Hand-over note, customer visit, camera quadcopter

The customer supplies survey and rescue teams. They want a small four-rotor camera aircraft that a crew lifts out of the van and flies at once, and that can also carry their sensor module. They expect to take 3,000 a year.

What they need:
- Live forward video to fly and look around by. It is not used for measuring. Satellite position and heading, pilot control and telemetry, all on Europe's licence-free radio bands.
- Payload 0.5 kg: a sensor module of up to 110 x 70 x 65 mm. Its base can be drilled to suit us.
- Thrust at least twice the weight with the module on.
- At least 12 minutes of hover without the module.
- No more than 2.5 kg at take-off with the module.
- It rides assembled in a rack: at most 800 mm across the turning blades and 230 mm high.
- It must take the packs they already charge: four cells, 14.8 V, 5 Ah, 133 x 47 x 43 mm, 480 g, with an XT90 plug. Nominal peak power is 1,480 W.
- Hard landings: 100 N upward on one landing point, or 50 N sideways if it catches. The module sees 4 g.
- Outdoor use up to 45 °C, with sun and light showers.
- Crews must be able to replace a broken corner of the aircraft in the field with hand tools and no soldering.

Cost: no more than 600 euros to build, pack included. They buy on price against imported craft, so this matters as much as flight time.

About us: we are an ordinary small-aircraft maker with an assembly hall. Within reach we have printing, machining, casting, composite lay-up, sheet work, plastics moulding, extrusion, electronics assembly, and the usual catalogue suppliers of motors, radios, tube and fasteners.

---

## What the landings and the rack ask for

I budget 1.6 kg ready to fly. The pack is 480 g and four motors of 100 g make 400 g, which leaves 720 g for the rest. With the module it is 2.1 kg, or 20.6 N.

In flight each corner sees a rotor's thrust, about 14 N at full throttle. A hard landing puts 100 N on the same corner, so landing sets the structure's strength. Flight sizes the drives and, through hover speed, the arms' stiffness.

## Ten-inch propellers inside 800 mm

The body reaches about 102 mm from the centre at the tail. I keep the blade circles 108 mm out, so nothing on the body or the module lies under a blade.

- A 12-inch propeller then spans 2 x (108 + 305) = 826 mm, which is too wide.
- An 11-inch one fits at 775 mm. It needs only 1/1.1² of the speed, so it hovers near 80 turns a second where a 10-inch one takes 97, and 80 Hz is about where a moulded arm vibrates.
- An 8-inch one needs 10/8 of the hover power and cuts an estimated 15 minutes to 12, with no margin.

I take 10 inches (254 mm) with 97 mm pitch. The motors sit 235 mm from the centre on the diagonals, and the span is 2 x (235 + 127) = 724 mm. Neighbouring blade circles pass 78 mm apart.

## Drive for each rotor

The motor is a bought 35 mm outrunner of 910 rpm/V that drives the propeller directly. It gives 0.0105 N m per ampere: 0.19 N m continuously at 18 A and 0.26 N m at the 25 A limit.

Hover draws about 16 A in all, so each motor takes 59 W. At 97 turns a second that is at most 59 / (2π x 97) = 0.10 N m. The module raises it by 2.1/1.6 to 0.13 N m, still below the continuous figure. Two 5 x 11 x 5 mm ball bearings carry the shaft.

## Two plates with the arms between them

A 100 N landing acts 165 mm from the middle of an arm's root screws, a moment of 16.5 N m. On a single plate, two screw rows 11 mm apart would have to resist 1,500 N of pull. With the root held between two plates, 30 mm apart at mid-thickness, the couple is 550 N. Four M2.5 screws in each plate share it in shear, 138 N each.

Both plates are 1.5 mm aluminium 6061-T6, laser-cut flat. A moulded tub would save screws, but it would not carry heat away from the speed controller. The plates need no bends and no tooling.

## Arms: price against stiffness

Carbon tubes with milled end clamps would be stiffer. At 12,000 arms a year, the clamps and their assembly go against the 600 euro aim. I mould one arm in PA6-GF30 that fits all four corners, with motor pad, cable channel and root in one piece.

The beam is six-sided and hollow. Where it narrows near the root it is 15.6 mm wide and 24.3 mm deep, with a second moment of area of about 8,700 mm⁴. The landing gives 100 x 137 x 12.8 / 8,700 = 20 MPa there, against roughly 100 MPa for the conditioned material.

The price is a low natural frequency. I estimate about 80 Hz, under the 97 Hz of hover. Rotors pass through it at spin-up. A dry arm is stiffer and would move towards hover speed, so arms are conditioned before fitting and propellers are balanced to 1 g mm.

Dry air draws that moisture out again in service, and at about 1.5 times the stiffness the arm stands at 80 x √1.5 = 98 Hz, right at hover speed, and could shake the craft out of the air. Before release its section must be reworked to stay clear, from dry and cold to moist and softened at 45 °C, of hover speed from 97 Hz to the 97 x √(2.1/1.6) = 111 Hz with the module, then tested with a running rotor; this may cost mass.

## Legs that stand under the motors

Each leg is a 6 x 4 mm carbon tube in line with the motor shaft. It is bonded into a moulded holder that closes the underside of the arm's end. With 55.7 mm exposed, the 50 N sideways load gives 2.8 N m and 2,785 / 17 = 164 MPa in the tube, against some 500 MPa or more for carbon tube with its fibres mostly lengthwise. The holder hooks into the arm and takes one screw.

## Where the module, pack and receiver go

Pack and module cannot share the belly without legs about 65 mm longer. The pack hangs below on a rubber pad and two straps. Those alone would let it slide, pull its plug and drop, so a moulded stop stands 1 mm off each end and overlaps it by at least 9 mm. At 4 g the pack pushes on a stop with 0.48 x 4 x 9.81 = 19 N. One part serves both ends: the nose's two lower screws hold the front one, and two more in the bottom plate hold the rear one.

The module stands on four 18 mm standoffs, 85 x 59.6 mm apart, which also hold the lid down. They end 20.6 mm above the deck and the lid's humps at 16 mm; with plain lid screws the module would rest on the humps. Stops and standoffs add about 10 g.

The satellite receiver and compass must see the sky past the module and stay away from the motor currents. A 90 mm carbon mast puts its underside 95 mm above the deck. The whole craft is then 205 mm high.

## A fixed camera

A gimbal would steady the picture, but it adds motors, a controller and mass in the nose. The video is for flying and looking, and price counts as much as flight time, so the camera is fixed. It points 18° up, to look nearer level when the craft leans forward.

## Heat, air and rain

One four-channel speed controller lies lowest in the body. I estimate 21 W of loss at full power. A soft pad 22 x 56 x 5 mm of 6 W/mK takes this to the bottom plate at 0.005 / (6 x 0.00123) = 0.68 K/W, a 14 K step.

Air enters through a louvred duct on each side and leaves through the tail and slots in the bottom plate. Slots under the ducts also drain rain. Both boards are to be coated.

## Making 3,000 a year

Printed shells need no tools but cost machine time on every craft. At this volume I mould them.

- **Loaded parts** (arms, leg holders, propellers, mast clamps, pack stops) are PA6-GF30.
- **Shells, lid and camera bracket** are ASA, which stands sunlight.
- **Clamp and propeller bores** are drilled or reamed after moulding, so mould draft does not spoil their fit.
- **Bought parts** include motors, tubes, radios, camera, receiver, connectors and fasteners.

## Leads, assembly and repair

Three 3 mm phase leads drop through each motor pad, turn in the leg holder and run along the hollow arm to a three-pole plug. A fork on the root holds the plug, so sliding the arm home connects the motor.

The bottom plate is fitted out first, then come the speed controller, arms, flight controller, tail and deck. Mast, radios, side panels, nose, pack stops and lid follow. Propellers and pack go on last. The pack goes in from below between its stops; then the straps, fed through the 5 mm under the speed controller, are closed round it. To change a pack, crews only open them. Under the lid, a 58 x 54 mm hatch reaches the flight controller's sockets. An arm comes off with eight screws.

The video link is at 5.8 GHz, control at 2.4 GHz and telemetry at 868 MHz. The last two use stub antennas under the belly.

## Check against the brief

- **Payload 0.5 kg, 110 x 70 x 65 mm:** size met, on four standoffs over the lid, beside the mast. Its side lies 35 mm from the middle and the mast's clamps start at 43 mm; its top, 86 mm above the deck, stays under the receiver. Flight with 0.5 kg is to be tested.
- **Thrust twice the weight:** 4 x 14 / 20.6 = 2.7 by estimate; to be tested.
- **Hover 12 minutes:** 80 % of 5 Ah at 16 A gives 15 minutes; to be tested. With the module, expect about 10.
- **Take-off mass 2.5 kg:** 2.1 kg by estimate; to be weighed.
- **Span 800 mm, height 230 mm:** met, at 724 and 205 mm.
- **Customer's pack and plug:** met; the 133 mm pack lies between stops 135 mm apart, and the socket is an XT90.
- **1,480 W:** met at 14.8 V (4 x 25 A). A full pack at 16.8 V can give 1,680 W for seconds.
- **Landing loads:** the beam holds the upward load and the leg tube the sideways one by calculation; the holder's hook and the whole corner are to be tested.
- **Module at 4 g:** 20 N on four deck fixings; to be tested.
- **45 °C, sun and showers:** missed, as an arm that dries out in service can resonate at hover speed; the rest is to be tested. Full power is for seconds only, and the motors and body are not sealed.
- **Field repair:** met; eight screws, no soldering.
- **Video, position and heading, control, telemetry:** all fitted, with the radio links on licence-free bands; range and emitted power are to be tested.
- **600 euros:** not costed, so not shown. Parts, pack, assembly and each craft's share of the moulds must be added up before release. The shared arm, flat plates, moulded shells and fixed camera serve it.

Weak spots I accept: no power switch but the plug, and a compass set by eye and then calibrated. Still open is that the longer antenna clears the ground by only 15 mm, so a stone can strike it. It needs longer legs, for which the rack leaves just under 25 mm, or an antenna that bends.

One need is missed and must be put right before release: an arm whose frequency stays clear of hover speed, as above. The model that follows doesn't have its new section.

design.py (build123d, millimetres) builds the pieces and their assembly, and ends with product, the parts list, where each made piece names the folder of its shop programs. Part 1 of 3:

FILE: design.py
"""+x is the nose, +y the left side; heights are measured from the top of the deck."""
import functools
import math

from build123d import *


DRAFT = 0.7
SLOPE = math.tan(math.radians(DRAFT))
UP = (Align.CENTER, Align.CENTER, Align.MIN)
DOWN = (Align.CENTER, Align.CENTER, Align.MAX)
PLAY = 0.2  # between a moulding and its neighbour
M2_CLEAR, M25_CLEAR, M3_CLEAR = 2.2, 2.7, 3.4
PILOT = 2.5  # for 3 mm thread-forming screws
CLINCH_HOLE, STUD_D, STUD_L = 4.2, 3, 25
LEAD_IN = 0.3
SHUT_OFF = 4  # degrees by which an edge leans where the mould's halves meet along their pull
PRESS = 0.03  # interference of shafts and plugs

# Frame
DECK_Z = 96
REACH = 235
ARM_ANGLES = {"front right": -45, "front left": 45, "rear left": 135, "rear right": 225}
SPIN = {"front right": 1, "front left": -1, "rear left": 1, "rear right": -1}
PLATE_T, ROOM = 1.5, 28.5
CEILING = -PLATE_T
FLOOR = CEILING - ROOM
BELLY = FLOOR - PLATE_T
PLATE_HALF, PLATE_CORNER, PLATE_FRONT, PLATE_REAR = 65, 79, 66, -89
DIAGONAL = PLATE_CORNER * math.sqrt(2)
HATCH_X, HATCH_SIZE = 5, (58, 54)
VENT_X, VENT_SIZE, VENT_PITCH, VENTS = -58, (18, 4), 8, 7
# Outlets beside the pack, and drains under the ducts' inner ends: with the rear vents, three times the louvres' area
OUTLET_AT, OUTLET_SIZE, OUTLET_PITCH = (1, 36), (32, 5), 9
DRAIN_AT, DRAIN_SIZE, DRAIN_PITCH = (-6, 60.8), (28, 4), 32

# Arm, from the motor's axis
ROOT_X, ROOT_HALF, ROOT_TUBE_HALF = 60.5 - REACH, 13.5, 8.3
ROOT_SCREW_R, ROOT_SCREW_PITCH = 70, (11, 20)
ROOT_WINDOW = (7.6, 7.4)
INSERT_D, INSERT_L, BOSS_CORE = 3.5, 5, 12.5
CREASE = -13
# x, then half widths at the top, the crease and the keel, then the keel's height
BEAM = [(PLATE_CORNER + PLAY - REACH, 13.3, 13.5, 13.2, FLOOR), (-154.3, 13.3, 13.5, 13.2, FLOOR), (-153.4, 12.6, 12.8, 12.5, FLOOR),
        (-152.5, 13.3, 13.5, 13.2, FLOOR), (-149, 11, 11.8, 10, -27.5),
        (-144.5, 8.6, 9.8, 7, -25.6), (-137, 5.2, 7.8, 4.2, -24.3), (-27.5, 4, 6.3, 3.2, -20.7), (-14, 11.3, 11.6, 7.5, -21.4)]
# The lead channel, which an MR30 plug passes on edge: x, half widths at roof, crease and floor, roof and floor heights
CHANNEL = [(ROOT_X - 9, 5.1, 5.1, 5.1, -2.63, -28.1), (-153, 4.8, 4.8, 4.8, -2.93, -27.6), (-144.5, 4.6, 4.72, 4.3, -3.02, -23.6),
           (-137, 3.9, 4.65, 2.8, -3.1, -22.3), (-27.5, 2.9, 3.68, 2.42, -4.15, -18.7), (-19, 2.8, 3.6, 2.35, -4.25, -18.6)]
ARM_FILLET, PAD_FILLET = 1.1, 0.5  # inside corners; small where the motor's base and the limiters' flanges lie
POD_X, POD_TIP, POD_WALL = BEAM[-1][0], 23.3, 2
ROOT_CORE = [(-154, 6.7), (-149.6, 6.6), (-149.6, 9.5), (-152, 11.2), (-154, 11.2)]
FLARE_CORE, FLARE_ROOF = [(-21.5, 4.1), (POD_X, 6.3), (POD_X + 1, 6.4)], -2.6
POD = [(POD_X, BEAM[-1][2]), (-6, 13.2), (2, 13.5), (11, 12.4), (18, 9.3), (22.4, 5.2)]
SEAM_Z, SEAM_ANGLE = -16, 16.5
PAD_Z, PAD_T = -2.5, 3
POCKET, POCKET_RADII = [(-10.3, 10.3), (9.5, 10.3), (17.5, 7)], (3.4, 12, 3.4)
LEAD_HOLE_X, LEAD_HOLE, LEAD_D, LEAD_OUT = 13.3, (6.2, 12.5), 3, (10.3, 5.3)  # the hole passes an MR30 plug
LIMITER_D, LIMITER_BORE, LIMITER_FLANGE = 4.5, 3.2, (7, 0.5)  # brass sleeves that bear the motor screws' preload
SHAFT_HOLE = 9.6
PEG_X, PEG_T, PEG_Z, PEG_BLEND = -85.5, 2.6, -33, 6
LUG_X, LUG_HALF, LUG_Z = (LEAD_HOLE_X + LEAD_HOLE[0] / 2, 21.6), 3, -19
TIP_SCREW, TIP_ANGLE, TIP_HOLE, TIP_CLEAR = (26.05, -10), 30, 14, 3.2

# Leg holder: below the seam, rows of (height at the back, height at the tip, tip, half outline)
CUP = [(-18.7, -17.3, 30.6, [(POD_X, 8.8), (-6, 11), (2, 11.6), (13, 10.7), (23, 8.2), (30.1, 5.2)]),
       (-20.3, -20.3, 29.8, [(POD_X, 8), (-6, 9.7), (2, 10.2), (13, 9.3), (23, 7.2), (29.3, 4.8)]),
       (-22, -22, 26.8, [(POD_X, 7), (-6, 8), (2, 8.3), (13, 7.5), (21, 5.9), (26.4, 3.7)])]
CUP_Z, CUP_FLOOR = -21.7, -19.7
BLISTER_AT, BLISTER_R = (2.5, 10.5), 3.7
BEAK_CORE, TONGUE_Z = (24.4, 27.8), -17
HEEL_X = (-8, -2)  # the cup's floor is as thick as the tongue up to the first, and back to its wall at the second
# The hook that lies on the lead channel's floor: x and how far it is drawn in; half width and height of its sole and its back
HOOK, HOOK_SECTION, HOOK_TRAVEL = [(-15, 1.3), (-18, 0), (-25, 0), (-26.5, 0.4)], [(2.2, -18.55), (3.1, -14.2)], 5.6
SOCKET_D, SOCKET_Z, SOCKET_WALL = 18, -40.3, 1.6
SOCKET_RIB, SOCKET_RIB_T = [(-8.2, SOCKET_Z), (-9.9, SOCKET_Z), (-9, -25), (-8.2, -25)], 4
LEG_D, LEG_BORE, LEG_TOP, GLUE_GAP = 6, 4, -23, 0.06
BRACE, BRACE_T = [(8, -21), (24.3, -21), (23.8, -23.8), (8, -39.8)], 3.2
BRACE_WINDOW = [(13.6, -24.4), (20.8, -24.4), (13.6, -31.6)]

# Motor, from the pad: 35 mm outrunner, four M3 on a 19 circle, M5 shaft
MOTOR_PCD, BASE_H, BASE_LUG, BASE_HUB = 19, 7.5, 6, 15
BELL_D, BELL_WALL, BELL_Z, BELL_SEAM, BELL_TOP = 35, 1, 10.5, 27.5, 31.5
HUB_Z, HUB_D, HUB_H = 33.5, 18.5, 9
SHAFT_D, SHAFT_TOP = 5, 49
SHAFT_COLLAR = 1  # the propeller nut draws the bell against it
STATOR_D, STATOR_Z, STATOR_H, TEETH = 29, 12.5, 13, 12
MAGNETS, MAGNET_T, MAGNET_ARC = 14, 1.7, 20
BEARING_D, BEARING_W, BEARING_RACE, BEARING_Z = 11, 5, 6.9, (1, 21.5)  # 685ZZ
STEM_D = 13.5
SERRATIONS, SERRATION_R, SERRATION_DEPTH = 18, 4.5, 0.3  # the knurled seat that drives a flat propeller hub

# Propeller, 10 x 3.8 inch: full throttle takes 25 A from a full pack, and hover (97 Hz) lies above the first bending mode of the conditioned arms (80 Hz)
PROP_PITCH, PROP_BORE, BLADE_LAND = 97, 5.02, 0.7
PROP_CORE, HUB_HOLES, HUB_HOLE_PCD, HUB_HOLE_D = 4.5, 6, 12, 3
# Radius, chord, thickness, height of the chord's middle
BLADE = [(7, 8.5, 3.6, 4.5), (15, 12, 3.4, 4.8), (26, 19, 3, 5.2), (42, 26, 2.6, 5.4), (62, 27, 2.2, 5.6), (82, 24, 1.8, 5.8),
         (100, 19.5, 1.5, 6), (113, 15, 1.3, 6.1), (122, 10, 1.1, 6.2), (127, 4, 1, 6.2)]
BLADE_STEEPEST = 33

# Shell
WALL = 1.6
SHELL_FILLET = WALL / 2  # inside corners
NOSE_WALL, NOSE_REAR, NOSE_SEAT, NOSE_SEAT_D, NOSE_SCREW = 2, 55.5, 1.4, 6.2, (61, 31.5)
NOSE = [(66, 2.1), (76, 1.9), (84, 1.1), (90, -0.6), (95, -3.9), (98, -9), (98.7, -14.5), (97, -22), (93, -28.6), (86, -32), (76, -33.3), (66, -33.6)]
NOSE_PLAN = [(10.5, 98.7, 0), (27, 92.5, 0.13), (43, 80.2, 0.2)]  # y, tip, how far the chin recedes
NOSE_HALF, NOSE_RELIEF = 42.2, 17
NOTCH_END, NOTCH_PLAY = 66.9, 0.15  # the cheeks' notches for the plates
LENS_SLOT, LENS_SLOT_Z, LENS_BROW = (12.8, 13.8), -9.3, (91.3, 1.1)
TAIL_TIP, TAIL_BUMP, TAIL_SCREW, TAIL_BOSS = (-100.3, 3.2), 11, (-83.5, 22), 6.6
TAIL_LAND, TAIL_BEVEL = 0.1, 14  # each end of its wall is a low ridge that slants from this far inside one face to the other
PANEL_Y, PANEL_T, PANEL_HALF, PANEL_RIM = PLATE_HALF + PLAY, 1.8, 45.6, 0.3
PANEL_SCREW, PANEL_TAB_X, PANEL_BOSS = (31, 61), 15, (6, 6)
# Duct sections: top (x, z), bottom (x, z), outer face, top and bottom corner radii
DUCT = [((-42, -6.5), (-42, -30.6), 75.8, 7.5, 3), ((-28, -6.5), (-28, -29), 80, 9, 4.5), ((-15, -6.5), (-13, -28.2), 84.3, 9.5, 7),
        ((-5, -6.3), (2, -28.8), 87.3, 9, 9), ((-0.8, -4.7), (15, -27.2), 88.6, 7.5, 10), ((1.6, -2), (24, -22), 89, 6.5, 9)]
DUCT_BACK, DUCT_END, DUCT_OUT, DUCT_CORNER = 66.3, -39, 89, 6
MOUTH, MOUTH_TILT, MOUTH_L = (28.2, 5), 33, 32
LOUVRE_H, LOUVRE_CORNER, SLOTS, SLOT_PITCH, SLOT_W, SPIGOT_H = 3.3, 2, 11, 2.5, 1.3, 1.5
# Lid: x, half width and height of the shoulder, half width and height of the top
LID = [(-50, 29.5, 2.8, 26.5, 5), (-37, 31, 4.3, 26, 6.6), (-12, 31, 9.2, 25.5, 12), (-3.5, 31, 10.3, 25.5, 16), (15.5, 31, 11, 25.5, 16),
       (37, 31, 4.6, 25.5, 9.6), (48, 30.5, 3.2, 25.5, 7), (NOSE_REAR - PLAY, 28.5, 1.8, 27.5, 2.6)]
LID_H, HUMP_Y, HUMP_RADII = 16, (4, 27.5), (4, 6)
LID_SCREW, LID_SEAT, LID_POCKET = (42.5, 29.8), 2.6, 6.4
STANDOFF_L, STANDOFF_STUD, STANDOFF_TAP, STANDOFF_FLATS = 18, 6, 10, 5  # hold the lid and carry the payload clear of it

# Mast and satellite receiver
MAST_AT, MAST_D, MAST_BORE, MAST_L = (-2.7, -48.5), 7, 5, 90
COLLAR_D, FOOT_T, FOOT_H, FOOT_LEG, FOOT_CORNER, FOOT_SCREW_R = 9.6, 2.4, 16.8, (17, 8), 2.5, 11.5
CLAMP_X, CLAMP_LUG, CLAMP_HALF, SLIT = -6.4, 4.8, 2.8, 1
FOOT_CLAMP_Z, SEAT_CLAMP_Z = 11, 5
SEAT_GRIP, SEAT_H, SEAT_D, SEAT_T = 14, 18.5, 29, 2
MAST_FIT, CORE_PIN = 7.1, 6.4
SEAT_Z = MAST_L - SEAT_GRIP - 0.2
TAPE_T, PUCK_D, PUCK_H, PUCK_CABLE_Z = 1, 46, 13.8, 6.5
PUCK_Z = SEAT_Z + SEAT_H + TAPE_T
GPS_CABLE_AT, GPS_CABLE_D, GUIDE_SLOT, GUIDE_W, GUIDE_T, GUIDE_STOP = (-21, -50), 4, 5, 7.4, 2, (6.6, 2.5)
WHIP_X, WHIP_D, WHIP_TIP = -97.5, 1.6, (3, 10)
WHIP = [(0, -5), (0, 2), (-2.6, 10), (-8.3, 21.5), (-17.5, 34)]
GROMMET_HOLE, GROMMET_LIP, GROMMET_FLANGES = 3, 1, (4.8, 6.6)  # flanges at the whip and at the receiver's cable

# Camera: 19 mm micro size with M2 side screws
CAMERA_AT, CAMERA_TILT, CAMERA_W, LENS_D, LENS_X = (78, -13.2), 18, 19, 12, 16
BRACKET_SCREW, BRACKET_T, BRACKET_BOSS = (51, 27.5), 2.2, (6.4, 8)

# Boards on the 30.5 mm M3 stack pattern, radios and power plug
STACK, SPACER_H, BOARD_T, DAMPER_FLANGE, DAMPER_HOLE = 30.5, 5, 1.6, 2, 4.3
ESC_HALF, ESC_CORNER, ESC_HOLE = 44, 49, 3.2
ESC_Z = FLOOR + SPACER_H
ESC_TOP = ESC_Z + BOARD_T
THERMAL_PAD = (22, 56)  # between the spacers, and between the bottom plate's outlets
MOTOR_SOCKET_R, PHASE_PITCH, MR30_L, MR30_W, MR30_H, MR30_HOLE = 37, 3.5, 13.2, 11.5, 5.2, 1.9
PLUG_X, PLUG_L, PLUG_TONGUE, PLUG_GROOVE, PLUG_WAIST = MOTOR_SOCKET_R + MR30_L - REACH, 8, 6, (2, 3.8), 9.7
FORK_X, FORK_HALF, FORK_Z, FORK_RAMP, FORK_PLAY = PLUG_X + PLUG_GROOVE[0] + PLAY, 8.1, (-26, -17.5), 2, 0.3
POWER_PAD, POWER_LEAD_D, ESC_SOCKET = (-36, 5.5), 5.2, (37, 0.625)
FC_SIZE = (50, 48)
FC_Z = ESC_TOP + SPACER_H + DAMPER_FLANGE
FC_TOP = FC_Z + BOARD_T
HARNESS_SOCKET, PUCK_SOCKET, RADIO_SOCKET, VTX_SOCKET, USB_SOCKET = (21, 0), (-20.5, 0), (-6.3, 20.3), (5, -20.3), (5, 20.3)  # all face up, under the hatch
BARO_AT, FOAM_SIZE, FOAM_POCKET = (-7.5, -12.8), (7.6, 4), (5.4, 1.3)
VTX_X, VTX_SIZE, VTX_SCREWS = 48, (36, 18, 9), 28
RADIO_AT, RADIO_SIZE, RADIO_COAX = (-36.5, 14.5), (20, 14, 5.4), (7.8, 5.6, 2.6)
# Stub antennas of both radios hang under the belly on SMA jacks (1/4-36 thread), with the bottom plate as their ground
JACKS, SMA_D, SMA_PITCH, SMA_HOLE, SMA_FLATS = [(-22, 52), (14, 52)], 6.35, 0.706, 6.5, 8
JACK_THREAD, JACK_H, JACK_NUT, STUB_Z, STUB_L = 9, 8, 1.8, BELLY - 3, (40, 46)
XT90_X, XT90_SIZE, XT90_SCREWS = -80, (10.5, 21.5), 29

# Pack and straps
PAD_SIZE, PAD_X, PACK_PAD_T = (100, 42), 3, 3
PACK_L, PACK_W, PACK_H, PACK_R, SLEEVE_T = 133, 47, 43, 3, 0.5
PACK_Z = BELLY - PACK_PAD_T - PACK_H
CELL_L, CELLS, CELL_FRONT = 110, 4, 63
PACK_LEAD_X, PACK_LEAD_Z = -48, (-65, -70.5)  # its leads leave on the left
STRAP_X, STRAP_W, STRAP_T, STRAP_Y, STRAP_SLOT = (-29.5, 33), 20, 1.2, 40, (21.5, 3)
# One stop serves both ends, on the nose's lower screws and on two more at the rear, where its feet leave the vents' air a way out
STOP_PLAY, STOP_FOOT, STOP_T, STOP_BAR = 1, 4, 2, (2.5, 8)


def polar(radius, angle, side=0.0):
    c, s = math.cos(math.radians(angle)), math.sin(math.radians(angle))
    return radius * c - side * s, radius * s + side * c


def both_sides(half):
    """A half outline with y > 0, closed by its mirror image."""
    return [*half, *[(x, -y) for x, y in reversed(half)]]


def pair(x, y):
    return [(x, y), (x, -y)]


def square(x, y):
    return pair(x, y) + pair(-x, y)


def skin(wires, ruled=False):
    return Solid.make_loft(wires, ruled)


def round_corners(wire, radius, chosen=lambda corner: True):
    """A flat outline with its chosen corners rounded."""
    face = Face(wire)
    return face.fillet_2d(radius, [corner for corner in face.vertices() if chosen(corner)]).outer_wire()


def round_edges(solid, radius, chosen):
    """A solid with the edges rounded whose middles are chosen."""
    return solid.solid().fillet(radius, [edge for edge in solid.edges() if chosen(edge @ 0.5)])


def prism(points, plane, depth):
    """A polygon drawn on a plane, standing out by depth on both sides."""
    return Solid.extrude(Face(Wire.make_polygon([plane.offset(-depth).from_local_coords(p) for p in points])), plane.z_dir * 2 * depth)


ROOT_SCREWS = [polar(ROOT_SCREW_R + dr, a, dw) for a in ARM_ANGLES.values() for dr, dw in square(ROOT_SCREW_PITCH[0] / 2, ROOT_SCREW_PITCH[1] / 2)]
MOTOR_SCREWS = [polar(MOTOR_PCD / 2, a) for a in ARM_ANGLES.values()]
FOOT_SCREWS = [(MAST_AT[0] + x, MAST_AT[1] + y) for x, y in (polar(FOOT_SCREW_R, a) for a in ARM_ANGLES.values())]
STACK_STUDS = square(STACK / 2, STACK / 2)
VTX_HOLES = pair(VTX_X, VTX_SCREWS / 2)
PLATE = [(PLATE_FRONT, DIAGONAL - PLATE_FRONT), (DIAGONAL - PLATE_HALF, PLATE_HALF), (PLATE_HALF - DIAGONAL, PLATE_HALF), (PLATE_REAR, DIAGONAL + PLATE_REAR)]


# ---------------------------------------------------------------- plates

def plate_sketch():
    """What both plates share: the outline, and each arm's window and screw holes."""
    with BuildSketch() as plate:
        Polygon(*both_sides(PLATE), align=None)
        fillet(plate.vertices(), 2)
        with PolarLocations(ROOT_SCREW_R, 4, 45):
            RectangleRounded(*ROOT_WINDOW, 0.8, mode=Mode.SUBTRACT)
        with Locations(ROOT_SCREWS):
            Circle(M25_CLEAR / 2, mode=Mode.SUBTRACT)
        with Locations(pair(*NOSE_SCREW)):
            Circle(CLINCH_HOLE / 2, mode=Mode.SUBTRACT)
        with Locations(pair(*TAIL_SCREW)):
            Circle(M3_CLEAR / 2, mode=Mode.SUBTRACT)
    return plate.sketch


def make_deck():
    with BuildPart() as deck:
        with BuildSketch():
            add(plate_sketch())
            with Locations((HATCH_X, 0)):
                RectangleRounded(*HATCH_SIZE, 4, mode=Mode.SUBTRACT)
            with Locations(square(*LID_SCREW) + FOOT_SCREWS):
                Circle(CLINCH_HOLE / 2, mode=Mode.SUBTRACT)
            with Locations(square(*PANEL_SCREW)):
                Circle(M3_CLEAR / 2, mode=Mode.SUBTRACT)
            with Locations(VTX_HOLES):
                Circle(M2_CLEAR / 2, mode=Mode.SUBTRACT)
            with Locations((GPS_CABLE_AT[0], -PLATE_HALF)):
                SlotCenterToCenter(2 * (PLATE_HALF + GPS_CABLE_AT[1]), GUIDE_SLOT, rotation=90, mode=Mode.SUBTRACT)
                Rectangle(GUIDE_STOP[0] + PLAY, 2 * GUIDE_STOP[1], mode=Mode.SUBTRACT)
        extrude(amount=PLATE_T)
    return deck.part


def make_bottom_plate():
    with BuildPart() as plate:
        with BuildSketch():
            add(plate_sketch())
            with Locations(STACK_STUDS):
                Circle(STUD_D / 2, mode=Mode.SUBTRACT)
            with Locations(pair(-NOSE_SCREW[0], NOSE_SCREW[1])):
                Circle(CLINCH_HOLE / 2, mode=Mode.SUBTRACT)  # for the rear pack stop
            with Locations(pair(*BRACKET_SCREW) + pair(*PANEL_SCREW) + pair(XT90_X, XT90_SCREWS / 2)):
                Circle(M3_CLEAR / 2, mode=Mode.SUBTRACT)
            with Locations(JACKS):
                Circle(SMA_HOLE / 2, mode=Mode.SUBTRACT)
            with Locations([p for x in STRAP_X for p in pair(x, STRAP_Y + STRAP_SLOT[1] / 2)]):
                RectangleRounded(*STRAP_SLOT, 0.75, mode=Mode.SUBTRACT)
            with Locations((XT90_X, 0)):
                RectangleRounded(XT90_SIZE[0] + 2 * PLAY, XT90_SIZE[1] + 2 * PLAY, 1, mode=Mode.SUBTRACT)
            with Locations((VENT_X, 0)), GridLocations(0, VENT_PITCH, 1, VENTS):
                SlotOverall(*VENT_SIZE, mode=Mode.SUBTRACT)
            with Locations(pair(*OUTLET_AT)), GridLocations(0, OUTLET_PITCH, 1, 2):
                SlotOverall(*OUTLET_SIZE, mode=Mode.SUBTRACT)
            with Locations(pair(*DRAIN_AT)), GridLocations(DRAIN_PITCH, 0, 2, 1):
                SlotOverall(*DRAIN_SIZE, mode=Mode.SUBTRACT)
        extrude(amount=PLATE_T)
    return plate.part


# ---------------------------------------------------------------- arm and leg

def seam_z(x):
    return SEAM_Z + (x - POD_X) * math.tan(math.radians(SEAM_ANGLE))


def hexagon(x, top, crease, keel, roof, floor):
    return Wire.make_polygon([(x, y, z) for z, y in both_sides([(roof, top), (CREASE, crease), (floor, keel)])])


def pod_outline(half, tip, height):
    """A pod's plan: a straight back, two flanks through the half outline, a blunt tip. height gives z at each x."""
    left, right = ([Vector(x, way * y, height(x)) for x, y in half] for way in (1, -1))
    steps = list(range(len(half)))
    return Wire([Edge.make_line(right[0], left[0]), Edge.make_spline(left, parameters=steps),
                 Edge.make_three_point_arc(left[-1], (tip, 0, height(tip)), right[-1]), Edge.make_spline(right[::-1], parameters=steps)])


def pod_level(z, side, front, back=None):
    """The pad's outline at height z, drawn in at the sides and at the tip."""
    half = [(x - front * max(x, 0) / POD[-1][0], y - side * (1 - (max(x, 0) / POD_TIP) ** 2 / 2)) for x, y in POD]
    return pod_outline([(POD_X, back or half[0][1]), *half[1:]], POD_TIP - front, lambda x: z)


def lead_channel():
    return skin([round_corners(hexagon(*row), ARM_FILLET, lambda corner: abs(corner.Z - CREASE) > 1) for row in CHANNEL], ruled=True)


def pod_room(wall, top):
    """The hollow under the motor pad."""
    room = skin([pod_level(z, wall + more, wall + more - back).moved(Location((-back, 0, 0)))
                 for z, more, back in ((top, 0.3, 0.05), (CREASE, 0, 0.15), (-22, -0.2, 0.25))], ruled=True)
    return round_edges(room, PAD_FILLET, lambda p: p.Z > top - 0.1)


def flare_core(inset, low, high):
    """The hollow in the beam's flared end, open below; the leg holder's tongue closes it."""
    def level(z):
        step = inset + (z - BEAM[-1][4]) * SLOPE
        return Wire.make_polygon([(x + step * (x < POD_X), y, z) for x, y in both_sides([(x, y - step) for x, y in FLARE_CORE])])

    return skin([level(low), level(high)], ruled=True)


def root_cores():
    """Two pockets from below that thin the beam's root."""
    cores = [Solid.extrude_taper(Face(Wire.make_polygon([(x, way * y, FLOOR) for x, y in ROOT_CORE[::way]])), (0, 0, FLARE_ROOF - FLOOR), DRAFT) for way in (1, -1)]
    return [round_edges(core, ARM_FILLET, lambda p: FLOOR + 1 < p.Z < FLARE_ROOF - 1) for core in cores]


def plug_nest():
    """The room in the root's fork into which the motor plug is lowered."""
    front, back, half = PLUG_X + PLUG_GROOVE[1] - PLAY, PLUG_X + PLUG_L + PLAY, MR30_W / 2 + FORK_PLAY
    floor = Face(Wire.make_polygon([(x, y, ESC_TOP) for x, y in both_sides([(back, half), (front, half)])]))
    return Solid.extrude_taper(floor, (0, 0, CREASE - ESC_TOP), -DRAFT)


def tip_screw_plane():
    return Plane((TIP_SCREW[0], 0, TIP_SCREW[1]), x_dir=(0, 1, 0), z_dir=(math.cos(math.radians(TIP_ANGLE)), 0, math.sin(math.radians(TIP_ANGLE))))


def below_seam():
    return prism([(POD_X, SEAM_Z), (40, seam_z(40)), (40, -50), (POD_X, -50)], Plane.XZ, 20)


@functools.cache
def arm_blank():
    """As moulded, before the tip screw's hole is drilled."""
    root_end, screw_x = BEAM[0][0], ROOT_SCREW_R - REACH
    with BuildPart() as arm:
        # Motor pad, cut off on the slant for the leg holder
        add(skin([pod_level(0, 0.3, 0.2), pod_level(CREASE, 0, 0), pod_level(BEAM[-1][4], 3.4, 1, BEAM[-1][3])], ruled=True))
        add(below_seam(), mode=Mode.SUBTRACT)
        # Six-sided beam and the root that slides in between the plates as far as its shoulder
        add(skin([hexagon(x, top, crease, keel, 0, floor) for x, top, crease, keel, floor in BEAM], ruled=True))
        add(pod_room(POD_WALL, PAD_Z - PAD_T), mode=Mode.SUBTRACT)
        add(flare_core(0, BEAM[-1][4] - 1, FLARE_ROOF), mode=Mode.SUBTRACT)
        add(prism([(root_end + 20 * SLOPE, CREASE + 20), (root_end, CREASE), (root_end + 20 * SLOPE, CREASE - 20), (ROOT_X, CREASE)], Plane.XZ, 20), mode=Mode.SUBTRACT)
        with BuildSketch(Plane.XY.offset(CREASE), mode=Mode.PRIVATE) as root:
            with Locations(((ROOT_X + root_end + 1) / 2, 0)):
                Rectangle(root_end + 1 - ROOT_X, 2 * ROOT_TUBE_HALF)
            with Locations((root_end - 1.5, 0)):
                Rectangle(5, ROOT_SCREW_PITCH[1] + 4)
        extrude(root.sketch, CEILING - CREASE, taper=DRAFT)
        extrude(root.sketch, CREASE - FLOOR, dir=(0, 0, -1), taper=DRAFT)
        boss = ROOT_HALF - ROOT_SCREW_PITCH[1] / 2 - 0.05
        with Locations((screw_x, 0, CREASE)), GridLocations(*ROOT_SCREW_PITCH, 2, 2):
            Cone(boss, boss - (CEILING - CREASE) * SLOPE, CEILING - CREASE, align=UP)
            Cone(boss - (CREASE - FLOOR) * SLOPE, boss, CREASE - FLOOR, align=DOWN)
        for z, way in ((CEILING, 1), (FLOOR, -1)):
            face = Plane((screw_x, 0, z), x_dir=(1, 0, 0), z_dir=(0, 0, way))
            add(prism([(ROOT_X, z - way * LEAD_IN), (ROOT_X + 1, z), (ROOT_X, z)], Plane.XZ, 20), mode=Mode.SUBTRACT)
            with Locations(face), GridLocations(*ROOT_SCREW_PITCH, 2, 2):
                Cylinder(INSERT_D / 2, INSERT_L, align=DOWN, mode=Mode.SUBTRACT)
                Cone(1.3, 1.5, abs(z - CREASE) - 1, align=DOWN, mode=Mode.SUBTRACT)
        # Fork that carries the motor plug, so that the arm plugs itself in as it slides home
        with BuildSketch(Plane.XY.offset(CREASE)), Locations((FORK_X, 0)):
            Rectangle(ROOT_X + 1 - FORK_X, 2 * FORK_HALF, align=(Align.MIN, Align.CENTER))
        extrude(amount=CREASE - FORK_Z[0], dir=(0, 0, -1), taper=DRAFT)
        add(prism([(FORK_X - 1, FORK_Z[1]), (ROOT_X - FORK_RAMP, FORK_Z[1]), (ROOT_X, CREASE), (FORK_X - 1, CREASE + 1)], Plane.XZ, 20), mode=Mode.SUBTRACT)
        add(plug_nest(), mode=Mode.SUBTRACT)
        # Peg under the keel, blended into it
        with BuildSketch(Plane.XY.offset(CREASE - 1)), Locations((PEG_X, 0)):
            SlotOverall(13, PEG_T + 0.3, rotation=90)
        with BuildSketch(Plane.XY.offset(PEG_Z + 1)), Locations((PEG_X, 0)):
            SlotOverall(6, PEG_T - 0.3, rotation=90)
        with BuildSketch(Plane.XY.offset(PEG_Z)), Locations((PEG_X, 0)):
            SlotOverall(4, PEG_T - 1.2, rotation=90)
        loft(ruled=True)
        add(skin([Wire.make_polygon([(PEG_X + x, y, z) for x, y in both_sides([(-long, wide), (long, wide)])])
                  for z, long, wide in ((-21.8, PEG_BLEND + 2, 3.2), (-23.3, PEG_BLEND - 2, 2.8), (-24.6, 2, 2.5), (-26.2, 0.9, 2.2))], ruled=True))
        add([lead_channel(), *root_cores()], mode=Mode.SUBTRACT)
        # Lug for the tip screw
        with BuildSketch(Plane.XY.offset(PAD_Z - 1)), Locations((sum(LUG_X) / 2, 0)):
            Rectangle(LUG_X[1] - LUG_X[0], 2 * LUG_HALF)
        extrude(amount=PAD_Z - 1 - LUG_Z, dir=(0, 0, -1), taper=DRAFT)
        # Pocket for the motor's base, its screw holes and the way down for its leads
        with BuildSketch(Plane.XY.offset(PAD_Z)) as pocket:
            Polygon(*both_sides(POCKET), align=None)
            for (x, _), radius in zip(POCKET, POCKET_RADII):
                fillet(pocket.vertices().filter_by_position(Axis.X, x - 0.01, x + 0.01), radius)
        add(round_edges(extrude(amount=-PAD_Z, mode=Mode.PRIVATE), PAD_FILLET, lambda p: p.Z < PAD_Z + 0.1), mode=Mode.SUBTRACT)
        with BuildSketch(Plane.XY.offset(PAD_Z)):
            Circle(SHAFT_HOLE / 2)
            with Locations(MOTOR_SCREWS):
                Circle(LIMITER_D / 2)
            with Locations((LEAD_HOLE_X, 0)):
                RectangleRounded(*LEAD_HOLE, 1)
        extrude(amount=-PAD_T, mode=Mode.SUBTRACT)
    return arm.part


def make_arm():
    with BuildPart() as arm:
        add(arm_blank())
        with Locations(tip_screw_plane()):
            Cylinder(PILOT / 2, TIP_HOLE, align=DOWN, mode=Mode.SUBTRACT)
    return arm.part


def cup_room():
    """The hollow of the leg holder, in which the leads turn."""
    wall = LUG_X[1] + PLAY
    rows = [(CUP_FLOOR, 0, [(POD_X - 1, 5.6), (-6, 7.4), (2, 7.8), (11, 7.3), (17.5, 6), (wall - 0.5, 3.2)]),
            (-16.5, 0.05, [(POD_X - 1, 7.4), (-6, 9.6), (2, 9.7), (11, 9.1), (17.5, 7.2), (wall - 0.45, 3.4)]),
            (-3, 0.25, [(POD_X - 1, 8.4), (-6, 10.4), (2, 10.5), (11, 10.3), (17.5, 7.8), (wall - 0.25, 3.7)])]
    heel = prism([(POD_X - 2, TONGUE_Z), (HEEL_X[0], TONGUE_Z), (HEEL_X[1], CUP_FLOOR), (HEEL_X[1], CUP_Z), (POD_X - 2, CUP_Z)], Plane.XZ, 20)
    return skin([pod_outline(half, wall + more, lambda x, z=z: z) for z, more, half in rows], ruled=True).cut(heel)


@functools.cache
def leg_holder_blank():
    """As moulded, before the tip screw's hole is drilled."""
    rim = pod_outline([(POD_X, 10.1), (POD[1][0], 12.9), *POD[2:]], POD_TIP, seam_z)
    rows = [pod_outline(half, tip, lambda x, a=back, b=front, tip=tip: a + (b - a) * (x - POD_X) / (tip - POD_X)) for back, front, tip, half in CUP]
    with BuildPart() as holder:
        add(skin([rim, *rows], ruled=True))
        add(prism([(15, CUP_Z - 5), (15, CUP_Z + 0.4), (0, CUP_Z), (-15, CUP_Z + 0.4), (-15, CUP_Z - 5)], Plane.YZ, 40), mode=Mode.SUBTRACT)
        with Locations((0, 0, SOCKET_Z)):
            socket = Cylinder(SOCKET_D / 2, CUP_FLOOR - SOCKET_Z - 0.3, align=UP, mode=Mode.PRIVATE)
        add(socket.fillet(1, socket.edges().sort_by(Axis.Z)[:1]))
        add(prism(SOCKET_RIB, Plane.XZ, SOCKET_RIB_T / 2))
        with Locations([(x, y, seam_z(x) - 2) for x, y in pair(*BLISTER_AT)]):
            Sphere(BLISTER_R)
        add(prism([(POD_X, SEAM_Z), (20, seam_z(20)), (20, 0), (POD_X, 0)], Plane.XZ, 20), mode=Mode.SUBTRACT)
        # Open brace
        with BuildSketch(Plane.XZ):
            Polygon(*BRACE, align=None)
        extrude(amount=BRACE_T / 2, both=True)
        with BuildSketch(Plane.XZ) as window:
            Polygon(*BRACE_WINDOW, align=None)
            fillet(window.vertices(), 0.6)
        extrude(amount=BRACE_T / 2, both=True, taper=-25, mode=Mode.SUBTRACT)
        add(cup_room(), mode=Mode.SUBTRACT)
        # Tongue in the arm's flare and its hook, which hold the rear up; a pocket thins the beak
        add(flare_core(PLAY, BEAM[-1][4] + 0.3, TONGUE_Z))
        hook = [Wire.make_polygon([(x, y, z) for z, y in both_sides([(z + way * step, y - step) for (y, z), way in zip(HOOK_SECTION, (1, -1))])]) for x, step in HOOK]
        add(skin([round_corners(wire, ARM_FILLET - 0.1 - step / 2, lambda corner: corner.Z < TONGUE_Z) for wire, (_, step) in zip(hook, HOOK)], ruled=True))
        with BuildSketch(Plane.XY.offset(CUP_Z - 1)), Locations((sum(BEAK_CORE) / 2, 0)):
            RectangleRounded(BEAK_CORE[1] - BEAK_CORE[0], 6.4, 1)
        extrude(amount=7.5, taper=1.5, mode=Mode.SUBTRACT)
        # Bore for the leg, with four cored pockets round it
        with Locations((0, 0, SOCKET_Z)):
            Cone(LEG_D / 2 + GLUE_GAP / 2 + 0.16, LEG_D / 2 + GLUE_GAP / 2, LEG_TOP - SOCKET_Z, align=UP, mode=Mode.SUBTRACT)
            Cone(LEG_D / 2 + 0.55, LEG_D / 2, 0.55, align=UP, mode=Mode.SUBTRACT)
        with BuildSketch(Plane.XY.offset(SOCKET_Z)):
            Circle(SOCKET_D / 2 - SOCKET_WALL)
            Circle(LEG_D / 2 + SOCKET_WALL, mode=Mode.SUBTRACT)
            Rectangle(SOCKET_D, SOCKET_WALL, mode=Mode.SUBTRACT)
            Rectangle(SOCKET_WALL, SOCKET_D, mode=Mode.SUBTRACT)
        extrude(amount=LEG_TOP - SOCKET_Z, taper=DRAFT, mode=Mode.SUBTRACT)
        with Locations(tip_screw_plane()):
            Cone(3, 3.6, 0.6, align=UP, mode=Mode.SUBTRACT)
    return holder.part


def make_leg_holder():
    with BuildPart() as holder:
        add(leg_holder_blank())
        with Locations(tip_screw_plane()):
            Cylinder(TIP_CLEAR / 2, TIP_HOLE / 2, align=DOWN, mode=Mode.SUBTRACT)
    return holder.part


def make_tube(outside, inside, length):
    with BuildPart() as tube:
        Cylinder(outside / 2, length, align=UP)
        chamfer(tube.edges().filter_by(GeomType.CIRCLE), 0.3)
        Cylinder(inside / 2, length, align=UP, mode=Mode.SUBTRACT)
    return tube.part


def make_leg():
    return make_tube(LEG_D, LEG_BORE, DECK_Z + LEG_TOP)


# ---------------------------------------------------------------- motor and propeller

def turned(profile):
    """A round body from its (radius, z) outline."""
    with BuildPart() as part:
        with BuildSketch(Plane.XZ):
            Polygon(*profile, align=None)
        revolve(axis=Axis.Z)
    return part.part


def make_motor_base():
    low, high = BEARING_Z
    with BuildPart() as base:
        with BuildSketch():
            Circle(BASE_HUB / 2)
            for angle in (45, -45):
                SlotCenterToCenter(MOTOR_PCD, BASE_LUG, rotation=angle)
        extrude(amount=BASE_H)
        Cylinder(STEM_D / 2, high + BEARING_W, align=UP)
        # Lead outlet
        with Locations((LEAD_OUT[0], 0, LEAD_OUT[1] - PAD_Z)):
            Box(5, 3 * LEAD_D + 1, LEAD_D + 1, align=(Align.MAX, Align.CENTER, Align.CENTER))
        Cylinder(BEARING_D / 2 - 1, high, align=UP, mode=Mode.SUBTRACT)
        Cylinder(BEARING_D / 2, low + BEARING_W, align=UP, mode=Mode.SUBTRACT)
        with Locations((0, 0, high)):
            Cylinder(BEARING_D / 2, BEARING_W, align=UP, mode=Mode.SUBTRACT)
        with Locations(MOTOR_SCREWS):
            Cylinder(1.5, BASE_H, align=UP, mode=Mode.SUBTRACT)
    return base.part


def make_stator():
    with BuildPart() as stator:
        with BuildSketch():
            Circle(STATOR_D / 2)
            Circle(STATOR_D / 2 - 1, mode=Mode.SUBTRACT)
            with PolarLocations(STATOR_D / 2, TEETH, 180 / TEETH):
                Rectangle(4, 1.6, mode=Mode.SUBTRACT)
            with PolarLocations(11, TEETH):
                Rectangle(6, 2)
            Circle(8.4)
            Circle(STEM_D / 2, mode=Mode.SUBTRACT)
        extrude(amount=STATOR_H)
    return stator.part


def make_winding():
    """Twelve coils and the ring of wire that links them."""
    with BuildPart() as winding:
        with BuildSketch(Plane.YZ.offset(8.6)), Locations((0, STATOR_H / 2)):
            RectangleRounded(4.2, STATOR_H + 2.6, 1.4)
            Rectangle(2, STATOR_H, mode=Mode.SUBTRACT)
        coil = extrude(amount=4.5, mode=Mode.PRIVATE)
        with PolarLocations(0, TEETH):
            add(coil)
        with BuildSketch(Plane.XY.offset(-2)):
            Circle(10)
            Circle(8, mode=Mode.SUBTRACT)
        extrude(amount=1.2)
    return winding.part


def make_bearing_outer():
    return turned([(BEARING_RACE / 2 + 0.1, 0.3), (4.7, 0.3), (4.7, 0), (BEARING_D / 2, 0), (BEARING_D / 2, BEARING_W), (4.7, BEARING_W),
                   (4.7, BEARING_W - 0.3), (BEARING_RACE / 2 + 0.1, BEARING_W - 0.3)])


def make_bearing_inner():
    return turned([(SHAFT_D / 2, 0), (BEARING_RACE / 2, 0), (BEARING_RACE / 2, BEARING_W), (SHAFT_D / 2, BEARING_W)])


def make_bell_ring():
    r = BELL_D / 2
    return turned([(r - BELL_WALL, BELL_Z), (r - 0.3, BELL_Z), (r, BELL_Z + 0.3), (r, BELL_SEAM - 0.3), (r - 0.3, BELL_SEAM), (r - BELL_WALL, BELL_SEAM)])


def make_bell_cap():
    r, land, bore = BELL_D / 2, BEARING_Z[1] + BEARING_W, (SHAFT_D - PRESS) / 2
    with BuildPart() as cap:
        add(turned([(bore, land + SHAFT_COLLAR), (BEARING_RACE / 2 + 0.5, land + SHAFT_COLLAR), (7, BELL_SEAM + 0.5), (r - 2.2, BELL_SEAM + 0.5), (r - 2.2, land),
                    (r - BELL_WALL, land), (r - BELL_WALL, BELL_SEAM), (r - 0.3, BELL_SEAM), (r, BELL_SEAM + 0.3), (r, BELL_TOP - 0.8), (r - 0.8, BELL_TOP),
                    (r - 3, BELL_TOP), (r - 4.5, BELL_TOP - 1.5), (HUB_D / 2, BELL_TOP - 1.5), (HUB_D / 2 - 1, HUB_Z), (bore, HUB_Z)]))
        # Cooling windows between six spokes
        with BuildSketch(Plane.XY.offset(land)):
            Circle(r - 3.5)
            Circle(HUB_D / 2 + 0.5, mode=Mode.SUBTRACT)
            with PolarLocations(r / 2, 6):
                Rectangle(r, 3, mode=Mode.SUBTRACT)
        extrude(amount=BELL_TOP - land, mode=Mode.SUBTRACT)
        groove = prism([(-SERRATION_DEPTH, HUB_Z), (0, HUB_Z - SERRATION_DEPTH), (SERRATION_DEPTH, HUB_Z)], Plane.YZ.offset(SERRATION_R + 2.5), 2.5)
        with PolarLocations(0, SERRATIONS):
            add(groove, mode=Mode.SUBTRACT)
    return cap.part


def make_magnet():
    r = BELL_D / 2 - BELL_WALL
    with BuildPart() as magnet:
        with BuildSketch(Plane.XZ), Locations((r - MAGNET_T / 2, STATOR_Z + STATOR_H / 2)):
            Rectangle(MAGNET_T, STATOR_H + 1)
        revolve(axis=Axis.Z, revolution_arc=MAGNET_ARC)
    return magnet.part


def make_shaft():
    r, clip, land = SHAFT_D / 2, BEARING_Z[0], BEARING_Z[1] + BEARING_W
    return turned([(0, -0.8), (r, -0.8), (r, clip - 0.7), (2, clip - 0.7), (2, clip), (r, clip), (r, land), (BEARING_RACE / 2, land),
                   (BEARING_RACE / 2, land + SHAFT_COLLAR), (r, land + SHAFT_COLLAR), (r, SHAFT_TOP - 0.6), (r - 0.6, SHAFT_TOP), (0, SHAFT_TOP)])


def make_shaft_clip():
    with BuildPart() as clip:
        with BuildSketch():
            Circle(4)
            Circle(2, mode=Mode.SUBTRACT)
            with Locations((3, 0)):
                Rectangle(4, 3.3, mode=Mode.SUBTRACT)
        extrude(amount=0.7)
    return clip.part


def blade_line(radius, chord, thick, height, hand):
    """(y, z of the camber line, upright thickness) from the trailing edge to the leading edge."""
    angle = min(math.atan(PROP_PITCH / (2 * math.pi * radius)), math.radians(BLADE_STEEPEST))
    form = [(0, 0), (0.2, 0.4), (0.45, 0.8), (0.7, 1), (0.9, 0.7), (1, 0.1)]
    return [(hand * (t - 0.55) * chord * math.cos(angle), height + (t - 0.5) * chord * math.sin(angle) + 0.14 * chord * t * (1 - t),
             BLADE_LAND + (thick / math.cos(angle) - BLADE_LAND) * full) for t, full in form]


def blade(hand):
    sections = []
    for row in BLADE:
        back, face = ([Vector(row[0], y, z + way * t / 2) for y, z, t in blade_line(*row, hand)] for way in (1, -1))
        steps = [0, 0.2, 0.45, 0.7, 0.9, 1]
        sections.append(Wire([Edge.make_spline(back, parameters=steps), Edge.make_line(back[-1], face[-1]),
                              Edge.make_spline(face, parameters=steps), Edge.make_line(face[0], back[0])]))
    return skin(sections)


@functools.cache
def propeller_blank(hand):
    """As moulded, before the bore is reamed."""
    with BuildPart() as prop:
        add(turned([(0, 0), (HUB_D / 2 - 0.1, 0), (HUB_D / 2, HUB_H / 2), (HUB_D / 2 - 0.1, HUB_H), (0, HUB_H)]))
        with PolarLocations(0, 2):
            add(blade(hand))
        # A lead-in for the shaft, and cored holes that thin the hub
        Cylinder(PROP_CORE / 2, HUB_H, align=UP, mode=Mode.SUBTRACT)
        Cone(SHAFT_D / 2 + 0.5, SHAFT_D / 2 - 0.5, 1, align=UP, mode=Mode.SUBTRACT)
        with PolarLocations(HUB_HOLE_PCD / 2, HUB_HOLES, 30):
            Cone(HUB_HOLE_D / 2 + 0.1, HUB_HOLE_D / 2 - 0.05, HUB_H - 2.5, align=UP, mode=Mode.SUBTRACT)
    return prop.part


@functools.cache
def propeller(hand):
    """Reamed for a 5 mm motor shaft. It is then balanced on a mandrel to 1 g mm by sanding the heavy blade"""
    with BuildPart() as prop:
        add(propeller_blank(hand))
        Cylinder(PROP_BORE / 2, HUB_H, align=UP, mode=Mode.SUBTRACT)
    return prop.part


def make_propeller_ccw():
    return propeller(1)


def make_propeller_cw():
    return propeller(-1)

# ---------------------------------------------------------------- shell

def nose_body(wall):
    """The nose's outside, or with a wall the room in it."""
    ring = [Vector(2 * NOSE[0][0] - NOSE[1][0], NOSE[0][1]), *map(Vector, NOSE), Vector(2 * NOSE[-1][0] - NOSE[-2][0], NOSE[-1][1])]
    inward = [Vector((b - a).Y, -(b - a).X).normalized() for a, b in zip(ring, ring[2:])]
    line, start, rear = [p + n * wall for p, n in zip(ring[1:], inward)], NOSE[0][0], NOSE_REAR - 2 * wall

    def section(y, tip, chin, steep):
        squeeze = (tip - wall * steep - start) / (NOSE_PLAN[0][1] - wall - start)
        points = [Vector(start + (p.X - start) * squeeze * (1 - chin * min(max(-15 - p.Y, 0) / 14, 1)), y, p.Y) for p in line]
        top, bottom = (Vector(rear, y, p.Z + way * (start - rear) * SLOPE) for p, way in ((points[0], 1), (points[-1], -1)))
        return Wire([Edge.make_line(top, points[0]), Edge.make_spline(points, parameters=list(range(len(points)))),
                     Edge.make_line(points[-1], bottom), Edge.make_line(bottom, top)])

    flanks = [[section(way * y, tip, chin, 1 + k * 0.2) for k, (y, tip, chin) in enumerate(NOSE_PLAN)] for way in (1, -1)]
    whole = skin([flanks[0][0], flanks[1][0]], ruled=True).fuse(*map(skin, flanks))
    return whole & prism(both_sides([(40, NOSE_HALF - wall + 25 * SLOPE), (110, NOSE_HALF - wall - 45 * SLOPE)]), Plane.XY, 50)


def beside_arms(clear, z, half_height):
    """All that lies within clear of the front arms' centre lines."""
    x = clear * math.sqrt(2)
    return [prism([(x, 0), (x + 60, way * 60), (0, way * 60), (0, 0)], Plane.XY.offset(z), half_height) for way in (1, -1)]


def nose_reliefs(more=0.0):
    """The cheeks stand clear of the arms and are notched for the plates, with a lead-in and a round end; the flanges stand clear of the root screws."""
    cuts, end, lean = beside_arms(ROOT_HALF + 2 * PLAY + more, 0, 50), NOTCH_END + more, math.tan(math.radians(SHUT_OFF))
    for z, way in ((CEILING, 1), (FLOOR, -1)):
        low, high = (z + way * h for h in (-NOTCH_PLAY - more, PLATE_T + NOTCH_PLAY + more))
        ledge = [(x, low - way * (NOTCH_END - x) * lean) for x in (40, 100)]
        outside = prism([*ledge, (100, z + way * 30), (40, z + way * 30)], Plane.XZ, 70)
        cuts += [relief & outside for relief in beside_arms(NOSE_RELIEF + more, z, 40)]
        for side in (1, -1):
            notch = [ledge[0], (end, low + way * more * lean), (end, high), (40, high + way * (end - 40) * SLOPE)]
            notch = prism(notch, Plane.XZ.offset(-side * NOSE_HALF), 2 * NOSE_WALL)
            cuts.append(round_edges(notch, SHELL_FILLET, lambda p: p.X > end - 0.1 and abs(abs(p.Y) - NOSE_HALF) < 1))
    return cuts


@functools.cache
def make_nose():
    with BuildPart() as nose:
        add(nose_body(0))
        add(round_edges(nose_body(NOSE_WALL), NOSE_WALL / 2, lambda p: abs(p.Y) > NOSE_HALF - NOSE_WALL - 1 and p.X > NOSE_REAR), mode=Mode.SUBTRACT)
        for relief in nose_reliefs():
            add(relief, mode=Mode.SUBTRACT)
        # Pads that bear on the plates, with their screw holes
        for z, way in ((CEILING, 1), (FLOOR, -1)):
            with Locations(Plane((0, 0, z + way * PLATE_T), x_dir=(1, 0, 0), z_dir=(0, 0, way))), Locations(pair(*NOSE_SCREW)):
                Cylinder(NOSE_SEAT_D / 2 - 0.2, 1, align=UP)
                Cylinder(M3_CLEAR / 2, 4, align=UP, mode=Mode.SUBTRACT)
                with Locations((0, 0, NOSE_SEAT)):
                    Cylinder(NOSE_SEAT_D / 2, 2, align=UP, mode=Mode.SUBTRACT)
        with BuildSketch(Plane.YZ.offset(82)), Locations((0, LENS_SLOT_Z)):
            RectangleRounded(*LENS_SLOT, 4)
        extrude(amount=20, taper=-DRAFT, mode=Mode.SUBTRACT)
        with BuildSketch(Plane.YZ.offset(LENS_BROW[0])), Locations((0, LENS_SLOT_Z + LENS_BROW[1] + 2)):
            RectangleRounded(LENS_SLOT[0], LENS_SLOT[1] - 4, 4)  # a blunt brow over the lens
        extrude(amount=10, taper=-DRAFT, mode=Mode.SUBTRACT)
    return nose.part


def tail_body(out, low, high):
    """The plates' rear edge with the antenna's bump, set out by so much at the deck and widening downward."""
    outline = both_sides([(-10, DIAGONAL - 10), PLATE[-1], (PLATE_REAR, TAIL_BUMP), TAIL_TIP])
    with BuildPart() as body:
        with BuildSketch(Plane.XY.offset(low)) as plan:
            Polygon(*outline, align=None)
            offset(amount=out - low * SLOPE, kind=Kind.INTERSECTION)
            fillet(plan.vertices(), out + 1.5)
        extrude(amount=high - low, taper=DRAFT)
    return body.part


def tail_ridge(z):
    """How far from the frame's centre, along a rear arm, the ridge on the wall's end lies at height z."""
    top, bottom = PLATE_CORNER + PLAY + TAIL_LAND, PLATE_CORNER + PLAY + WALL - TAIL_LAND - BELLY * SLOPE
    return top + (bottom - top) * z / BELLY


def tail_ends():
    """All that lies beyond the wall's ends, beside the rear arms."""
    gap, bevel = ROOT_HALF + 2 * PLAY, math.tan(math.radians(TAIL_BEVEL))
    outline = [(-4, gap + 4 * bevel), (0, gap), (4, gap + 4 * bevel), (4, -80), (-4, -80)]
    return [skin([Wire.make_polygon([(*polar(tail_ridge(z) + out, way * ARM_ANGLES["rear left"], way * side), z) for out, side in outline]) for z in (BELLY - 1, 1)], ruled=True)
            for way in (1, -1)]


@functools.cache
def make_tail():
    with BuildPart() as tail:
        add(tail_body(PLAY + WALL, BELLY, 0))
        add(tail_body(PLAY, BELLY - 1, 1), mode=Mode.SUBTRACT)
        # Roof of the bump, which is open below to let the cooling air out
        roof = tail_body(PLAY + WALL / 2, -WALL, 0)
        add(roof.split(Plane.YZ.offset(PLATE_REAR - PLAY), Keep.BOTTOM))
        split(bisect_by=Plane.YZ.offset(-PLATE_CORNER / math.sqrt(2)), keep=Keep.BOTTOM)
        add(tail_ends(), mode=Mode.SUBTRACT)
        # Two pillars between the plates, each tied to the wall
        for x, y in pair(*TAIL_SCREW):
            with BuildSketch(Plane.XY.offset(CEILING)), Locations((x, y)):
                Circle(TAIL_BOSS / 2)
                with Locations(Location((0, 0), math.copysign(135, y))):
                    Rectangle(5.8, 2.2, align=(Align.MIN, Align.CENTER))
            extrude(amount=ROOM, dir=(0, 0, -1), taper=DRAFT)
        for z, way in ((CEILING, 1), (FLOOR, -1)):
            with Locations(Plane((0, 0, z), x_dir=(1, 0, 0), z_dir=(0, 0, way))), Locations(pair(*TAIL_SCREW)):
                Cone(PILOT / 2 - 0.12, PILOT / 2, BOSS_CORE, align=DOWN, mode=Mode.SUBTRACT)
        with Locations((WHIP_X, 0, 0)):
            Cylinder(GROMMET_HOLE / 2, WALL, align=DOWN, mode=Mode.SUBTRACT)
    return tail.part


def mouth_plane():
    """On the left duct's mouth: x down its slope, z out of it."""
    c, s = math.cos(math.radians(MOUTH_TILT)), math.sin(math.radians(MOUTH_TILT))
    return Plane((MOUTH[0], 0, MOUTH[1]), x_dir=(c, 0, -s), z_dir=(s, 0, c))


def mouth_row(lift=0.0):
    top, bottom = (mouth_plane().from_local_coords((way * MOUTH_L / 2, 0, lift)) for way in (-1, 1))
    return (top.X, top.Z), (bottom.X, bottom.Z), DUCT_OUT, DUCT_CORNER, DUCT_CORNER


def d_section(top, bottom, out, r_top, r_bottom, wall=0.0, back=DUCT_BACK):
    """A duct's section: flat against the body, with two round outer corners and draft between."""
    a, b = Vector(top[0], 0, top[1]), Vector(bottom[0], 0, bottom[1])
    along, lean, bulge = (b - a).normalized(), math.tan(math.radians(1.2)), 1 - math.sqrt(0.5)
    corners = []
    for end, way, r in ((a, 1, r_top - wall), (b, -1, r_bottom - wall)):
        y, s = out - wall, wall + (out - wall - r - DUCT_BACK) * lean
        corners.append([end + along * way * u + Vector(0, v, 0) for u, v in ((wall + (back - DUCT_BACK) * lean, back), (s, y - r), (s + r * bulge, y - r * bulge), (s + r, y))])
    p, q = corners
    return Wire([Edge.make_line(p[0], p[1]), Edge.make_three_point_arc(*p[1:]), Edge.make_line(p[3], q[3]),
                 Edge.make_three_point_arc(*q[:0:-1]), Edge.make_line(q[1], q[0]), Edge.make_line(q[0], p[0])])


def behind_duct(wall):
    return prism([(DUCT_END + wall - 1.5, 56), (DUCT_END + wall + 1.5, 92), (-60, 92), (-60, 56)], Plane.XY, 50)


def duct_room(wall=WALL):
    """The lower duct's inside, open to the body."""
    top, bottom = (Vector(x, 0, z) for x, z in DUCT[-1][:2])
    ahead = prism([(59, 0.05), (92, -0.45), (92, 5), (59, 5)], Plane(top, x_dir=(0, 1, 0), z_dir=bottom - top), 50)
    room = skin([d_section(*row, wall, 60) for row in DUCT]).cut(behind_duct(wall)).cut(ahead).solid()
    return room.fillet(SHELL_FILLET, room.faces().sort_by(Axis.X)[0].edges().sort_by(Axis.Y)[1:]) if wall == WALL else room


def throat_way():
    (a, b), (p, q) = DUCT[-1][:2], mouth_row()[:2]
    return Vector(p[0] + q[0] - a[0] - b[0], 0, p[1] + q[1] - a[1] - b[1]).normalized()


def duct_throat():
    """The rising duct's inside, from the lower duct's front end to the mouth."""
    top, bottom, *rest = DUCT[-1]
    foot = d_section((top[0] - 0.4, top[1] - 0.5), (bottom[0] - 0.4, bottom[1] - 0.5), *rest, WALL + 0.35, DUCT_BACK + WALL + 0.35)
    mouth = d_section(*mouth_row(0.2), WALL - 0.2, DUCT_BACK + WALL - 0.2)
    return skin([round_corners(wire, SHELL_FILLET, lambda corner: corner.Y < DUCT_BACK + 2 * WALL) for wire in (foot, mouth)], ruled=True)


PANEL_BOSSES = [(-PANEL_SCREW[0], CEILING, 1), (PANEL_SCREW[0], CEILING, 1), (PANEL_SCREW[0], FLOOR, -1)]


@functools.cache
def side_panel_blank():
    """The left one as moulded, before its screw holes are drilled."""
    wide, deep = PANEL_BOSS
    with BuildPart() as panel:
        with BuildSketch(Plane.XZ.offset(-PANEL_Y)), Locations((0, (BELLY + PANEL_RIM) / 2)):
            RectangleRounded(2 * PANEL_HALF, PANEL_RIM - BELLY, 0.5)
        extrude(amount=-PANEL_T)
        # The duct, blended into the wall but for the mouth, where the louvre sits
        add(skin([d_section(*row) for row in DUCT]).cut(behind_duct(0)))
        add(skin([d_section(*DUCT[-1]), d_section(*mouth_row())], ruled=True))
        face = panel.faces().filter_by(Plane.XZ).filter_by_position(Axis.Y, PANEL_Y + PANEL_T - 0.01, PANEL_Y + PANEL_T + 0.01)[0]
        fillet([edge for edge in face.edges() if abs((edge @ 0.5).X) < PANEL_HALF - 1 and BELLY + 0.1 < (edge @ 0.5).Z < DUCT[-1][0][1]], SHELL_FILLET)
        # Edge strips beside the arms, and the tab under the duct
        with BuildSketch(Plane.XZ.offset(-PANEL_Y - PANEL_T)):
            for way, top in ((1, -3.8), (-1, PANEL_RIM - 1)):
                with Locations((way * (PANEL_HALF - 2), BELLY + 1)):
                    Rectangle(3, top - BELLY - 1, align=(Align.CENTER, Align.MIN))
        extrude(amount=-0.6)
        with BuildSketch(Plane.XZ.offset(-PANEL_Y - 0.5)), Locations((PANEL_TAB_X, BELLY + 2.3)):
            RectangleRounded(6.4, 8, 0.6)
        extrude(amount=-3)
        add(duct_room(), mode=Mode.SUBTRACT)
        add(duct_throat(), mode=Mode.SUBTRACT)
        # Screw bosses against the plates
        for x, z, way in PANEL_BOSSES:
            with BuildSketch(Plane.XZ.offset(-PANEL_Y - 0.5)), Locations((x, z - way * deep / 2)):
                Rectangle(wide, deep - 0.06)
            extrude(amount=PANEL_Y + 0.5 - PANEL_SCREW[1] + wide / 2 + 0.2, taper=DRAFT)
            with Locations(Plane((x, PANEL_SCREW[1], z), z_dir=(0, 0, way))):
                Cylinder(wide / 2 - 0.3, 1, align=DOWN)
    return panel.part


@functools.cache
def make_side_panel_left():
    with BuildPart() as panel:
        add(side_panel_blank())
        with Locations([(x, PANEL_SCREW[1], z - way * PANEL_BOSS[1] / 2) for x, z, way in PANEL_BOSSES]):
            Cylinder(PILOT / 2, PANEL_BOSS[1], mode=Mode.SUBTRACT)
    return panel.part


@functools.cache
def make_side_panel_right():
    with BuildPart() as panel:
        add(make_side_panel_left())
        mirror(about=Plane.XZ, mode=Mode.REPLACE)
    return panel.part


def louvre_outline(inset, z):
    """The duct's mouth about its middle; above it, the back edge keeps clear of the panel."""
    back = (PANEL_Y + PANEL_T + 0.05 if inset < WALL else DUCT_BACK) + inset
    return d_section((-MOUTH_L / 2, z), (MOUTH_L / 2, z), DUCT_OUT, DUCT_CORNER, DUCT_CORNER, inset, back).moved(Location((0, -(DUCT_BACK + DUCT_OUT) / 2, 0)))


def louvre_rim(inset, z):
    """The same with its two back corners rounded."""
    face = Face(louvre_outline(inset, z))
    return face.fillet_2d(LOUVRE_CORNER - inset, face.vertices().sort_by(Axis.Y)[:2]).outer_wire()


@functools.cache
def make_louvre():
    with BuildPart() as louvre:
        add(skin([louvre_rim(0, 0), louvre_rim(0.1, LOUVRE_H - 0.4), louvre_rim(0.45, LOUVRE_H)], ruled=True))
        add(skin([louvre_outline(WALL + 0.1, 0), louvre_outline(WALL + 0.4, -SPIGOT_H)], ruled=True))
        add(skin([louvre_outline(WALL + 1.3, 0), louvre_outline(WALL + 1.25, -SPIGOT_H)], ruled=True), mode=Mode.SUBTRACT)
        with BuildSketch():
            with GridLocations(SLOT_PITCH, 0, SLOTS, 1):
                Rectangle(SLOT_W, DUCT_OUT - DUCT_BACK)
            add(Face(louvre_outline(WALL + 0.7, 0)), mode=Mode.INTERSECT)
        extrude(amount=LOUVRE_H, dir=(0, 0, 1), taper=-1, mode=Mode.SUBTRACT)
    return louvre.part
